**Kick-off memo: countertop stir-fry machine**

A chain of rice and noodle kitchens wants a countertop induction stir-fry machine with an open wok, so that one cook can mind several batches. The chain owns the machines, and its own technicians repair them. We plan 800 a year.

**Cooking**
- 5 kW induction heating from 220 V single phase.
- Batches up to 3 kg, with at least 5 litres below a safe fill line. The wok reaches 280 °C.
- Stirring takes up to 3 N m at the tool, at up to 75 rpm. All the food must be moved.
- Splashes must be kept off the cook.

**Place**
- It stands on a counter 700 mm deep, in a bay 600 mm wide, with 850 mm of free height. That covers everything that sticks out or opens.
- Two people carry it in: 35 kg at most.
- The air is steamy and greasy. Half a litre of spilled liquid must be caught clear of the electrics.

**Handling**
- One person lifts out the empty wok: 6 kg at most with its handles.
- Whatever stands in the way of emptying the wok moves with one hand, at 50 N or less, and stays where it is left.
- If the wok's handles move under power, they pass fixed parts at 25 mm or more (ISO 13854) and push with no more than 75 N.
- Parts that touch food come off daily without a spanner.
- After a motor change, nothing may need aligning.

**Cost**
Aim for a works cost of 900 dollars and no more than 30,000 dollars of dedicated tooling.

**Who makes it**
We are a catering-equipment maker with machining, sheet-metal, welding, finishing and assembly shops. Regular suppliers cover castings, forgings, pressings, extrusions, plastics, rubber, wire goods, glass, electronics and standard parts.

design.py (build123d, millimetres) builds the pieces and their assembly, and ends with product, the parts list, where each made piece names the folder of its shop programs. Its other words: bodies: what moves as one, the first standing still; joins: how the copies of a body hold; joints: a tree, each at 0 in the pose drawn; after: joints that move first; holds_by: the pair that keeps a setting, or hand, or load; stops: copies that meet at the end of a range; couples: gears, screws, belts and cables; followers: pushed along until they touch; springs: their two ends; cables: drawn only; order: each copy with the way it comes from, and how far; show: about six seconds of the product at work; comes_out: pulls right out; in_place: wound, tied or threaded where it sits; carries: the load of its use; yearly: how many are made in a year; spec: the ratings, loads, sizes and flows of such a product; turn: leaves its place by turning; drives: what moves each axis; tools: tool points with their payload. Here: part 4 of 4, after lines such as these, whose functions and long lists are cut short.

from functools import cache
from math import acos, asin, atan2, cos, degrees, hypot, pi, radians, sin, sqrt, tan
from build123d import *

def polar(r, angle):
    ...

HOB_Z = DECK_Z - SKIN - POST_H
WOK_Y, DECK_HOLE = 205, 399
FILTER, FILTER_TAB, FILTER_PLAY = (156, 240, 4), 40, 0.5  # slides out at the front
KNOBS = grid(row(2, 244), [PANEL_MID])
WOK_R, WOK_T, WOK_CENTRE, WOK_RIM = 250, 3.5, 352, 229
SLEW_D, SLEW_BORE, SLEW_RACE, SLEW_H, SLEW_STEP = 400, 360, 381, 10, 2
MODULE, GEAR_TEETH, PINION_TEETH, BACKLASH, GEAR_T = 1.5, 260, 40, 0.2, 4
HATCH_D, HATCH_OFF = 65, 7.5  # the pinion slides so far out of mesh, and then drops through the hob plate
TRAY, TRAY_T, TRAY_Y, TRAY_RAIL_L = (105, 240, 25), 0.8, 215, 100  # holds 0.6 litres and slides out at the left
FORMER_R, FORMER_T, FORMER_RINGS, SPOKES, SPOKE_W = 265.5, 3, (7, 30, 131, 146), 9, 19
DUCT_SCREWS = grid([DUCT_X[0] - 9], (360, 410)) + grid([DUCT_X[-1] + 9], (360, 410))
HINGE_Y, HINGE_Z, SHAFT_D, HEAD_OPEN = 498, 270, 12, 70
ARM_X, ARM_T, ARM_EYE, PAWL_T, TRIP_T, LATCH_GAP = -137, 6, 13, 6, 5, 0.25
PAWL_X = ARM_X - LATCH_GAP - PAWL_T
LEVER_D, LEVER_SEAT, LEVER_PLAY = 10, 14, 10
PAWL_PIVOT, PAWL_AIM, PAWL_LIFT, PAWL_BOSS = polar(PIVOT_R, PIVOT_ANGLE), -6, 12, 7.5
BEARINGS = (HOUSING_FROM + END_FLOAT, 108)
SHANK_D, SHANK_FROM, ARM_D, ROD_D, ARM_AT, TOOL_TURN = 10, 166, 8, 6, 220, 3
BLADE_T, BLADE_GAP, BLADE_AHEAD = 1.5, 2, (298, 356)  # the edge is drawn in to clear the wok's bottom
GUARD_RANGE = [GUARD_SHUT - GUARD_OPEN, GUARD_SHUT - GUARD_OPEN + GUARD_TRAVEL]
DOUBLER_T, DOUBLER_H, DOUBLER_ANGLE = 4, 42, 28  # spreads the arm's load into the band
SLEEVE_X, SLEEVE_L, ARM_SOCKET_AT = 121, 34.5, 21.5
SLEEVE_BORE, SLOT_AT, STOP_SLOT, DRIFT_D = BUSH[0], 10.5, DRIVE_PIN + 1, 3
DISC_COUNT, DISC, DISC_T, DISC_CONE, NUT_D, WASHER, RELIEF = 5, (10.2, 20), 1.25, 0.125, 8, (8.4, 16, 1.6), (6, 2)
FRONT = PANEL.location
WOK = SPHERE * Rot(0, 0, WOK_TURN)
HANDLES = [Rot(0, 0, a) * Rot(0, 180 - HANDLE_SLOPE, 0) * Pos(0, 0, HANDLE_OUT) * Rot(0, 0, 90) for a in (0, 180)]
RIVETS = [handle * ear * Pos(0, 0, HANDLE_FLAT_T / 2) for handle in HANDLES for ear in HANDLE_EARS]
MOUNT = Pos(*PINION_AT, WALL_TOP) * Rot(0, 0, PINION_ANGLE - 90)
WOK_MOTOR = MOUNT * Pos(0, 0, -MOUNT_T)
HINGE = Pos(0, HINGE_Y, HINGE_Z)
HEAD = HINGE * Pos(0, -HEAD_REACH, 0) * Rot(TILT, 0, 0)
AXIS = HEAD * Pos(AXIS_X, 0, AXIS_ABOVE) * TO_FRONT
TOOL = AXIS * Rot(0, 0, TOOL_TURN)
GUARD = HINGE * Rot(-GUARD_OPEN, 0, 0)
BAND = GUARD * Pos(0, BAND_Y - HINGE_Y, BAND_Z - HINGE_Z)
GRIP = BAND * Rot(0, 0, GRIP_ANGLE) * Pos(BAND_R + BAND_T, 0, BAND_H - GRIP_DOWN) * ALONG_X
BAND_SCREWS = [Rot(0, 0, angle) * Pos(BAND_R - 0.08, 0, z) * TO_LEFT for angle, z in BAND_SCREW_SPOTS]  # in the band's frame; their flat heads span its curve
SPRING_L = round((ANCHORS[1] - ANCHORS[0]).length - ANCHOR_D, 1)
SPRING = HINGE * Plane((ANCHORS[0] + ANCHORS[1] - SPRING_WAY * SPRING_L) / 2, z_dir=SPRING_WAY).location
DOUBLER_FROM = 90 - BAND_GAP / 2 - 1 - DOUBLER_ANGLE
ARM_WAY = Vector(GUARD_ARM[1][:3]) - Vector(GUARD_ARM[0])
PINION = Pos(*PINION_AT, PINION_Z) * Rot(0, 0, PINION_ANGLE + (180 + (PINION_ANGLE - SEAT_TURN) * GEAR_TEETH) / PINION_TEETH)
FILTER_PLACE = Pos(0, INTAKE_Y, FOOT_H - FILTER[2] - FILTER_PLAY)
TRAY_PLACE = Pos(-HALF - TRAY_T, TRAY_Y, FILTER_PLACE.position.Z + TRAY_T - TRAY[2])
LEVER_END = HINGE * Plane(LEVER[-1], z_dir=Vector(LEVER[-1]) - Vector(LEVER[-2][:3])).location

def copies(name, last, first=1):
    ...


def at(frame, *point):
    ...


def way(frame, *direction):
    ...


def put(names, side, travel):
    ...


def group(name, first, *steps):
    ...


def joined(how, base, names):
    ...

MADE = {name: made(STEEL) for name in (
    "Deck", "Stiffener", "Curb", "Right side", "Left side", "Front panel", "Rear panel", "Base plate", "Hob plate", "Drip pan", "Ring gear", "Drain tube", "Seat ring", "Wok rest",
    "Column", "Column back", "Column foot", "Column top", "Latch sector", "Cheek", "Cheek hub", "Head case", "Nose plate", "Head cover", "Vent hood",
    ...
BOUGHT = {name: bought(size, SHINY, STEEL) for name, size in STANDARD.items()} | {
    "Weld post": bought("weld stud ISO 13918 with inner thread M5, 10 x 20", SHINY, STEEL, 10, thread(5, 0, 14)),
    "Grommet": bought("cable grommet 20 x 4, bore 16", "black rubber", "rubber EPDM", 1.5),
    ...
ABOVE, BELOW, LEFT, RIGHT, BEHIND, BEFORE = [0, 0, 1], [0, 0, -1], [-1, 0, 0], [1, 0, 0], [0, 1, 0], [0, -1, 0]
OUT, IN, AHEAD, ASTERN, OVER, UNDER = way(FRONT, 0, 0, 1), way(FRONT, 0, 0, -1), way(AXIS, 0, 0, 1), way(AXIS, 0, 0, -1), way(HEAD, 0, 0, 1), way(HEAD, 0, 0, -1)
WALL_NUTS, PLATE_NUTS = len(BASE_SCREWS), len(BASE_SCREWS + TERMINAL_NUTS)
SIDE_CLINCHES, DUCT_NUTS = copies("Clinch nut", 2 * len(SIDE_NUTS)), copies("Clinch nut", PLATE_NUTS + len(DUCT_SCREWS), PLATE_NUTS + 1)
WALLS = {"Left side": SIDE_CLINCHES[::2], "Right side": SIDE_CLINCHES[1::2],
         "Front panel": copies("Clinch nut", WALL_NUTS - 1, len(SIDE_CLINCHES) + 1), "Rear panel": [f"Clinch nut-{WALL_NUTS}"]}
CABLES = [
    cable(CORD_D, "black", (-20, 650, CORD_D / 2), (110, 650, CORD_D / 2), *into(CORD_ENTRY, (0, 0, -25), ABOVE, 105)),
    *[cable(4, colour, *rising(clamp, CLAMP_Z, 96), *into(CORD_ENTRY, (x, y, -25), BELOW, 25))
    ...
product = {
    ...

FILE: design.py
    "pieces": {name: {"folder": name.lower().replace(" ", "_"), **piece} for name, piece in MADE.items()} | BOUGHT,
    "bodies": {
        "frame": ["Deck-1"],
        "turntable": ["Turntable bearing inner-1", "Ring gear-1", *copies("Gear screw", 4), "Seat ring-1", *copies("Wok rest", 4), *copies("Seat screw", 4), "Wok-1", *copies("Wok handle", 2), *copies("Rivet", 4)],
        "pinion": ["Wok motor shaft-1", "Pinion-1", "Pinion screw-1"],
        "head": ["Hinge shaft-1", *copies("Cheek", 2), *copies("Cheek hub", 3), *copies("Cheek pin", 3), "Head case-1", *copies("Case nut", 3), "Nose plate-1", "Head baffle-1", "Head cover-1", "Vent hood-1",
                 *copies("Cover screw", 3), "Head socket-1", "Socket nut-1", "Head plug-1", "Arm anchor-1", "Pawl spring-1",
                 "Scraper holder-1", "Scraper-1", "Scraper screw-1", "Latch arm-1", "Pawl screw-1", "Pawl pin-1",
                 "Pillow block ring-1", "Ring screw-1", "Bearing housing-1", *copies("Housing screw", 6), "Motor plate-1", "Stirrer motor-1",
                 *copies("Motor screw", 3), *copies("Bearing outer ring", 2), "Lip seal-1"],
        "lever": ["Lever hub-1", "Trip arm-1", "Lever-1", "Lever ball-1", "Hub pin-1"],
        "stirrer": ["Spindle-1", "Stirrer motor hub-1", *copies("Bearing inner ring", 2), "Coupling-1", "Coupling pin-1", "Tool screw-1", "Shank-1", "Cross arm-1", "Fork bow-1", *copies("Prong", 2), "Blade-1"],
        "guard": ["Guard sleeve-1", *copies("Bush", 2), "Guard arm-1", "Guard band-1", "Guard doubler-1", *copies("Band screw", 2), "Grip stem-1", "Grip ball-1"],
        "pawl": ["Pawl-1", "Pawl anchor-1"],
        "filter": ["Grease filter-1"],
        "tray": ["Drip tray-1"],
        "speed knob": ["Encoder shaft-1", "Knob-1", "Knob screw-1"],
        "power knob": ["Encoder shaft-2", "Knob-2", "Knob screw-2"]},
    # Welds are TIG, dressed flush under the column; the stiffener and the rails are spot welded, posts and nuts are stud and projection welded.
    "joins": [
        *joined("weld", "Deck-1", ["Stiffener-1", "Curb-1", "Deck rim-1", *copies("Weld post", 6)]),
        *joined("weld", "Front panel-1", ["Left side-1", "Right side-1"]), *joined("weld", "Rear panel-1", ["Left side-1", "Right side-1"]),
        *[join for wall, nuts in WALLS.items() for join in joined("press", f"{wall}-1", nuts)],
        *joined("press", "Base plate-1", [*copies("Clinch nut", PLATE_NUTS, WALL_NUTS + 1), *copies("Board standoff", 8), "Earth stud-1"]),
        *joined("press", "Air duct-1", DUCT_NUTS),
        *joined("weld", "Base plate-1", [*copies("Weld nut", 4), *copies("Filter rail", 3), *copies("Tray rail", 2)]),
        *joined("press", "Front panel-1", copies("Panel standoff", 8)), *joined("glue", "Front panel-1", ["Fascia-1", *copies("Lens", 10)]), ["Face film-1", "Fascia-1", "glue"],
        *joined("solder", "Display board-1", [*copies("Key", 10), "Digits-1", *copies("Encoder", 2)]),
        *joined("solder", "Inverter board-1", ["Bridge rectifier-1", *copies("IGBT", 2)]),
        *joined("press", "Hob plate-1", [*copies("Coil standoff", 3), *copies("Mount nut", 4), "Earth stud-3"]), ["Earth stud-2", "Rear panel-1", "press"],
        ["Drain tube-1", "Drip pan-1", "weld"], *joined("glue", "Drip pan-1", ["Hob plate-1", "Glass bead-1"]), *joined("glue", "Glass bowl-1", ["Glass bead-1", "Mica sheet-1"]),
        *joined("glue", "Coil former-1", ["Coil winding-1", *copies("Ferrite bar", SPOKES), "Coil sensor-1", "Thermal cut-out-1", "Wok sensor-1"]),
        *joined("weld", "Seat ring-1", copies("Wok rest", 4)), *joined("glue", "Column bead-1", ["Deck-1", "Deck rim-1", "Column-1"]),
        *joined("glue", "Seam bead-1", ["Deck-1", "Hob plate-1", "Left side-1", "Right side-1", "Rear panel-1"]),
        ["Wok-1", "Seat ring-1", "rests"], *joined("rests", "Spill tray-1", copies("Foot", 4)), *[[rivet, f"Wok handle-{k // 2 + 1}", "stake"] for k, rivet in enumerate(copies("Rivet", 4))],
        *joined("weld", "Column-1", ["Column back-1", "Column foot-1", "Column top-1"]), ["Column back-1", "Column top-1", "weld"], ["Latch sector-1", "Column top-1", "weld"],
        *[[f"Cheek hub-{k}", f"Cheek-{k}", "weld"] for k in (1, 2)], *joined("weld", "Head case-1", [*copies("Cheek", 2), "Nose plate-1", "Head baffle-1", "Scraper holder-1"]), ["Head baffle-1", "Nose plate-1", "weld"], ["Vent hood-1", "Head cover-1", "weld"],
        *joined("press", "Head case-1", copies("Case nut", 3)), ["Latch arm-1", "Cheek hub-3", "weld"], ["Trip arm-1", "Lever hub-1", "weld"],
        *joined("press", "Latch arm-1", ["Pawl pin-1", "Arm anchor-1"]), ["Pawl anchor-1", "Pawl-1", "press"],
        *joined("press", "Hinge shaft-1", copies("Cheek pin", 3)), *joined("press", "Hub pin-1", ["Lever-1", "Lever hub-1"]),
        *joined("press", "Axle block-1", ["Shaft bush-1", "Guard axle-1", "Axle pin-1"]), *joined("press", "Guard axle-1", ["Axle pin-1", "Guard pin-1"]),
        *[[f"Cheek pin-{k}", f"Cheek hub-{k}", "press"] for k in (1, 2, 3)], ["Coupling pin-1", "Coupling-1", "press"],
        *joined("press", "Spindle-1", [*copies("Bearing inner ring", 2), "Coupling pin-1"]), ["Lip seal-1", "Bearing housing-1", "press"],
        *joined("weld", "Cross arm-1", ["Shank-1", "Fork bow-1", "Blade-1"]), *joined("weld", "Fork bow-1", copies("Prong", 2)),
        *joined("press", "Guard sleeve-1", copies("Bush", 2)),
        *joined("weld", "Guard arm-1", ["Guard sleeve-1", "Guard doubler-1"]), ["Grip stem-1", "Guard band-1", "weld"]],

    "joints": [
        {"name": "wok", "type": "hinge", "on": "frame", "moves": "turntable", "at": [0, WOK_Y, HOB_Z + SLEW_H / 2], "axis": ABOVE},
        {"name": "wok pinion", "type": "hinge", "on": "frame", "moves": "pinion", "at": at(WOK_MOTOR), "axis": ABOVE},
        {"name": "head", "type": "hinge", "on": "frame", "moves": "head", "at": at(HINGE), "axis": LEFT, "range": [0, HEAD_OPEN], "after": {"lever": LEVER_PLAY}, "holds_by": ["Pawl-1", "Latch sector-1"]},
        {"name": "lever", "type": "hinge", "on": "head", "moves": "lever", "at": at(HINGE, PAWL_X, 0, 0), "axis": LEFT, "range": [0, LEVER_PLAY], "holds_by": "hand"},
        {"name": "latch", "type": "hinge", "on": "head", "moves": "pawl", "at": at(HINGE, PAWL_X + PAWL_T / 2, *PAWL_PIVOT), "axis": RIGHT, "range": [0, PAWL_LIFT]},
        {"name": "guard", "type": "hinge", "on": "frame", "moves": "guard", "at": at(HINGE, SLEEVE_X + SLOT_AT, 0, 0), "axis": LEFT, "range": GUARD_RANGE, "holds_by": ["Collar-1", "Bush-1"]},
        {"name": "stirrer", "type": "hinge", "on": "head", "moves": "stirrer", "at": at(AXIS, 0, 0, BEARINGS[1]), "axis": AHEAD},
        {"name": "filter", "type": "slide", "on": "frame", "moves": "filter", "at": at(FILTER_PLACE), "axis": BEFORE, "range": [0, FILTER[1]], "comes_out": True},
        {"name": "tray", "type": "slide", "on": "frame", "moves": "tray", "at": at(TRAY_PLACE, TRAY[0] / 2, 0, TRAY[2]), "axis": LEFT, "range": [0, TRAY[0]], "comes_out": True},
        *[{"name": name, "type": "hinge", "on": "frame", "moves": name, "at": at(FRONT, *spot, 0), "axis": OUT} for name, spot in zip(("speed knob", "power knob"), KNOBS)]],
    "stops": [
        {"joint": "head", "at": 0, "between": ["Cheek-1", "Stop screw-1"]},
        {"joint": "head", "at": HEAD_OPEN, "between": ["Cheek-2", "Column top-1"]},
        {"joint": "latch", "at": 0, "between": ["Pawl-1", "Latch sector-1"]},
        {"joint": "latch", "at": PAWL_LIFT, "between": ["Pawl-1", "Pawl pin-1"]},
        *[{"joint": "lever", "at": end, "between": ["Trip arm-1", "Pawl screw-1"]} for end in (0, LEVER_PLAY)],
        {"joint": "filter", "at": 0, "between": ["Grease filter-1", "Filter rail-3"]},
        {"joint": "tray", "at": 0, "between": ["Drip tray-1", "Left side-1"]},
        *[{"joint": "guard", "at": end, "between": ["Guard sleeve-1", "Guard pin-1"]} for end in GUARD_RANGE]],
    "springs": [{"copy": "Pawl spring-1", "from": ["head", at(SPRING)], "to": ["pawl", at(SPRING, 0, 0, SPRING_L)]}],
    "followers": [{"joint": "latch", "between": ["Pawl anchor-1", "Trip arm-1"], "toward": -1}],
    "couples": [{"follows": "wok pinion", "drive": "wok", "ratio": -GEAR_TEETH / PINION_TEETH, "between": ["Pinion-1", "Ring gear-1"]}],
    "drives": [
        {"joint": "stirrer", "by": ["Stirrer motor-1", "Stirrer motor hub-1"], "rated": 3, "peak": 6, "speed": 450, "brake": False},
        {"joint": "wok", "by": ["Wok motor-1", "Wok motor shaft-1"], "rated": 7, "peak": 14, "speed": 73, "brake": False}],
    # The wok carries the largest batch; the blade lifts half of it at most.
    "tools": [{"on": "Wok-1", "at": [0, WOK_Y, WOK_CENTRE - WOK_R + 40], "payload_kg": 3}, {"on": "Blade-1", "at": at(TOOL, -100, ARM_D / 2, sum(BLADE_AHEAD) / 2), "payload_kg": 1.5}],
    "carries": [{"on": ["Wok-1"], "newtons": 30}],
    "cables": CABLES,
    "order": [
        group("deck", "Deck-1", put("Stiffener-1", BELOW, 40), put(["Curb-1", "Deck rim-1"], ABOVE, 10), put(copies("Weld post", 6), BELOW, 40), put("Grommet-1", ABOVE, 10)),
        group("column", "Column-1", put("Column foot-1", BELOW, 30), put("Column back-1", BEHIND, 20), put("Column top-1", ABOVE, 20), put("Latch sector-1", ABOVE, 20),
              put("Gland-1", LEFT, 20), {"put": ["Gland nut-1"], "path": [[60, 0, 0], [0, -6, 0], [0, 0, -70]]},
              put(["Stop nut-1", "Switch nut-1"], ABOVE, 20), put(["Stop screw-1", "Head switch-1"], ABOVE, 40)),
        group("coil", "Coil former-1", {"put": ["Coil winding-1"], "in_place": "wound"}, put(copies("Ferrite bar", SPOKES), BELOW, 40), put(["Coil sensor-1", "Thermal cut-out-1", "Wok sensor-1"], BELOW, 40)),
        group("bowl", "Glass bowl-1", put("Mica sheet-1", BELOW, 50)),
        group("pan", "Drip pan-1", put("Drain tube-1", BELOW, 10)),
        group("hob", "Hob plate-1", put([*copies("Coil standoff", 3), *copies("Mount nut", 4), "Earth stud-3", "Hob grommet-1"], ABOVE, 40), put("Earth washer-3", BELOW, 20), put("Earth nut-3", BELOW, 20),
              put("@pan", ABOVE, 140), {"put": ["Glass bead-1"], "in_place": "poured"}, put("@bowl", ABOVE, 90), put("@coil", BELOW, 120), put(copies("Coil screw", 3), BELOW, 20),
              put(["Turntable bearing outer-1", "Turntable bearing inner-1"], ABOVE, 20), put(copies("Bearing screw", 4), BELOW, 20),
              put("Ring gear-1", ABOVE, 20), put(copies("Gear screw", 4), ABOVE, 20)),
        group("wok drive", "Motor mount-1", put(["Wok motor-1", "Wok motor shaft-1"], BELOW, 40), put(copies("Wok motor screw", 4), ABOVE, 20), put("Pinion-1", ABOVE, 30), put("Pinion screw-1", way(PINION, 1, 0, 0), 8)),
        group("display", "Display board-1", put([*copies("Key", 10), "Digits-1"], OUT, 20), put(["Encoder-1", "Encoder shaft-1"], OUT, 20), put(["Encoder-2", "Encoder shaft-2"], OUT, 20)),
        *[group(wall.lower(), f"{wall}-1", put(nuts, ABOVE, 10)) for wall, nuts in WALLS.items()],
        group("walls", "@front panel", put(copies("Panel standoff", 8), OUT, 20), put("@left side", LEFT, 40), put("@right side", RIGHT, 40), put("@rear panel", BEHIND, 30),
              put("Fascia-1", OUT, 10), put("Face film-1", OUT, 10), put(copies("Knob seal", 2), OUT, 10), put(copies("Lens", 10), IN, 10), put("@display", IN, 40), put(copies("Display screw", 8), IN, 20),
              put(copies("Knob", 2), OUT, 20), put(copies("Knob screw", 2), way(FRONT, 0, -1, 0), 20),
              put([*copies("Fan", 2), "Breaker-1"], BEFORE, 30), put([*copies("Fan screw", 8), *copies("Breaker screw", 2), "Cord gland-1"], BEHIND, 20), put("Cord gland nut-1", BEFORE, 20),
              put("Stop button-1", LEFT, 50), put("Stop button nut-1", RIGHT, 40), put("Earth stud-2", BEHIND, 20), put("Earth washer-2", BEFORE, 20), put("Earth nut-2", BEFORE, 20)),
        group("sink", "Heat sink-1", put(["Bridge rectifier-1", *copies("IGBT", 2), "Sink sensor-1"], RIGHT, 20), put([*copies("Chip screw", 3), "Sensor screw-1"], RIGHT, 20)),
        group("inverter", "Inverter board-1", put("@sink", ABOVE, 20)),
        group("duct", "Air duct-1", put(DUCT_NUTS, ABOVE, 10)),
        group("base", "Base plate-1", put(copies("Weld nut", 4), ABOVE, 10),
              put([*copies("Board standoff", 8), *copies("Clinch nut", PLATE_NUTS, WALL_NUTS + 1), "Earth stud-1"], BELOW, 20), put([*copies("Filter rail", 3), *copies("Tray rail", 2)], BELOW, 10),
              put(["@inverter"], ABOVE, 30), put(["Drive board-1", "Power supply-1", "Terminal block-1", "Earth washer-1"], ABOVE, 30),
              put([*copies("Board screw", 8), *copies("Terminal screw", 2), "Earth nut-1"], ABOVE, 20), put("@duct", ABOVE, 100), put(copies("Supply washer", 2), BELOW, 10),
              put([*copies("Sink screw", 2), *copies("Supply screw", 2), *copies("Base screw", WALL_NUTS + len(DUCT_SCREWS), WALL_NUTS + 1)], BELOW, 20),
              put("Grease filter-1", BEFORE, FILTER[1]), put(copies("Foot nut", 4), BELOW, 30), put(copies("Foot", 4), BELOW, 30)),
        group("seat", "Seat ring-1", put(copies("Wok rest", 4), ABOVE, 20)),
        group("wok", "Wok-1", *[put(f"Wok handle-{k + 1}", way(WOK * handle, 0, 0, 1), 20) for k, handle in enumerate(HANDLES)],
              *[put(f"Rivet-{k + 1}", way(WOK * rivet, 0, 0, 1), 20) for k, rivet in enumerate(RIVETS)]),
        group("spindle", "Spindle-1", put(["Bearing outer ring-1", "Bearing inner ring-1"], ASTERN, 50), put(["Bearing outer ring-2", "Bearing inner ring-2"], AHEAD, 60)),
        group("drive", "Bearing housing-1", put("Lip seal-1", ASTERN, 70), put("@spindle", ASTERN, 110), put("Motor plate-1", ASTERN, 40), put(copies("Housing screw", 6, 4), ASTERN, 20),
              put(["Stirrer motor-1", "Stirrer motor hub-1"], ASTERN, 40), put(copies("Motor screw", 3), AHEAD, 20)),
        group("tool", "Cross arm-1", put("Shank-1", ASTERN, 20), put("Fork bow-1", way(TOOL, 1, 0, 0), 20), put(copies("Prong", 2), AHEAD, 20), put("Blade-1", way(TOOL, 0, 1, 0), 20)),
        group("cover", "Head cover-1", put("Vent hood-1", RIGHT, 20), put("Head socket-1", ASTERN, 20), put("Socket nut-1", AHEAD, 20)),
        group("latch", "Latch arm-1", put("Cheek hub-3", RIGHT, 20), put(["Pawl pin-1", "Arm anchor-1"], RIGHT, 20)),
        group("pawl", "Pawl-1", put("Pawl anchor-1", RIGHT, 30)),
        group("lever", "Lever hub-1", put("Trip arm-1", RIGHT, 20), put("Lever-1", LEFT, 20), put("Hub pin-1", BEHIND, 20), put("Lever ball-1", way(LEVER_END, 0, 0, 1), 20)),
        group("guard", "Guard arm-1", put("Guard sleeve-1", way(GUARD, *-ARM_WAY.normalized()), 20), put("Guard doubler-1", LEFT, 20), put("Guard band-1", way(BAND, *polar(-1, DOUBLER_FROM + DOUBLER_ANGLE / 2), 0), 20),
              *[put(f"Band screw-{k + 1}", way(BAND * spot, 0, 0, 1), 20) for k, spot in enumerate(BAND_SCREWS)],
              put("Grip stem-1", way(GRIP, 0, 0, 1), 20), put("Bush-1", LEFT, 20), put("Bush-2", RIGHT, 20), put("Grip ball-1", way(GRIP, 0, 0, 1), 20)),
        group("guard hinge", "Axle block-1", put("Shaft bush-1", LEFT, 10), put("Guard axle-1", RIGHT, 15), put("Axle pin-1", BEHIND, 40),
              *[put(disc, RIGHT, 80) for disc in copies("Disc spring", DISC_COUNT)], put("Collar-1", RIGHT, 70),
              {**put("@guard", RIGHT, 380), "turn": {"at": at(HINGE), "axis": LEFT, "angle": GUARD_RANGE[1]}}, put("Collar-2", RIGHT, 25), put(copies("Collar screw", 2), ABOVE, 20),
              put("Nut washer-1", RIGHT, 20), put("Friction nut-1", RIGHT, 20), put("Guard pin-1", BEHIND, 20)),
        group("head", "Head case-1", put(copies("Case nut", 2), RIGHT, 10), put("Case nut-3", AHEAD, 10), put("Nose plate-1", OVER, 70), put("Head baffle-1", OVER, 60), put(copies("Cheek", 2), UNDER, 20),
              put(copies("Cheek hub", 2), UNDER, 30), put("Scraper holder-1", RIGHT, 20), put("Hinge shaft-1", RIGHT, 200), put(copies("Cheek pin", 2), BEHIND, 25),
              put("@drive", ASTERN, 160), put(copies("Housing screw", 3), AHEAD, 40), put("Coupling-1", AHEAD, 40), put("Coupling pin-1", way(TOOL, 1, 0, 0), 26),
              put("@tool", AHEAD, 40), put("Tool screw-1", way(TOOL, -1, 0, 0), 20), {"put": ["@cover"], "path": [way(HEAD, 0, 12, 0), way(HEAD, 0, 0, 80)]},
              put(copies("Cover screw", 2), LEFT, 20), put("Cover screw-3", ASTERN, 20), put("Scraper-1", AHEAD, 30), put("Scraper screw-1", RIGHT, 20),
              put(["Pillow block-1", "Pillow block ring-1"], LEFT, 100), put("Ring screw-1", ABOVE, 20), put("@latch", LEFT, 40), put("Cheek pin-3", BEHIND, 25)),
        {"put": ["@deck"]}, put("@column", ABOVE, 30), put(copies("Column screw", 4), BELOW, 30), {"put": ["Column bead-1"], "in_place": "poured"}, put("@hob", BELOW, 40), put("@walls", BELOW, 130), put(copies("Post screw", 6), BELOW, 20),
        {"put": ["Seam bead-1"], "in_place": "poured"}, {"put": ["@wok drive"], "path": [way(MOUNT, 0, HATCH_OFF, 0), [0, 0, -140]]}, put(copies("Mount screw", 4), BELOW, 20),
        put("@base", BELOW, 110), put(copies("Base screw", WALL_NUTS), BELOW, 20), put("Drip tray-1", LEFT, TRAY[0]), put("@seat", ABOVE, 30), put(copies("Seat screw", 4), ABOVE, 30), put("@wok", ABOVE, 150),
        {"put": ["@head"], "path": [[0, -20, 16], [0, -30, 30], [0, 0, 200]]}, {"put": ["@guard hinge"], "path": [[10, 0, 0], [0, 60, 0], [0, 100, 300]]},
        put([*copies("Block screw", 2), *copies("Rear block screw", 2)], ABOVE, 30),
        put("@pawl", LEFT, 30), put("@lever", LEFT, 40), put("Pawl screw-1", LEFT, 25), put("Pawl spring-1", RIGHT, 10), put("Head plug-1", ASTERN, 15),
        put("Spill tray-1", BELOW, 20)],
    "show": [
        {"move": {"guard": GUARD_RANGE[0], "speed knob": -90, "power knob": -180}, "seconds": 0.9},
        {"move": {"stirrer": 1080, "wok": 175}, "seconds": 2.4, "steady": True},
        {"move": {"guard": GUARD_RANGE[1]}, "seconds": 1.1},
        {"move": {"lever": LEVER_PLAY}, "seconds": 0.3},
        {"move": {"head": HEAD_OPEN}, "seconds": 1.2},
        {"move": {"lever": 0}, "seconds": 0.3}],
    "spec": {"grams": 28800, "volts": 220, "watts": 5000, "hot": {"Wok-1": 280}, "loads": [{"joint": "stirrer", "newton_metres": 3}]}}
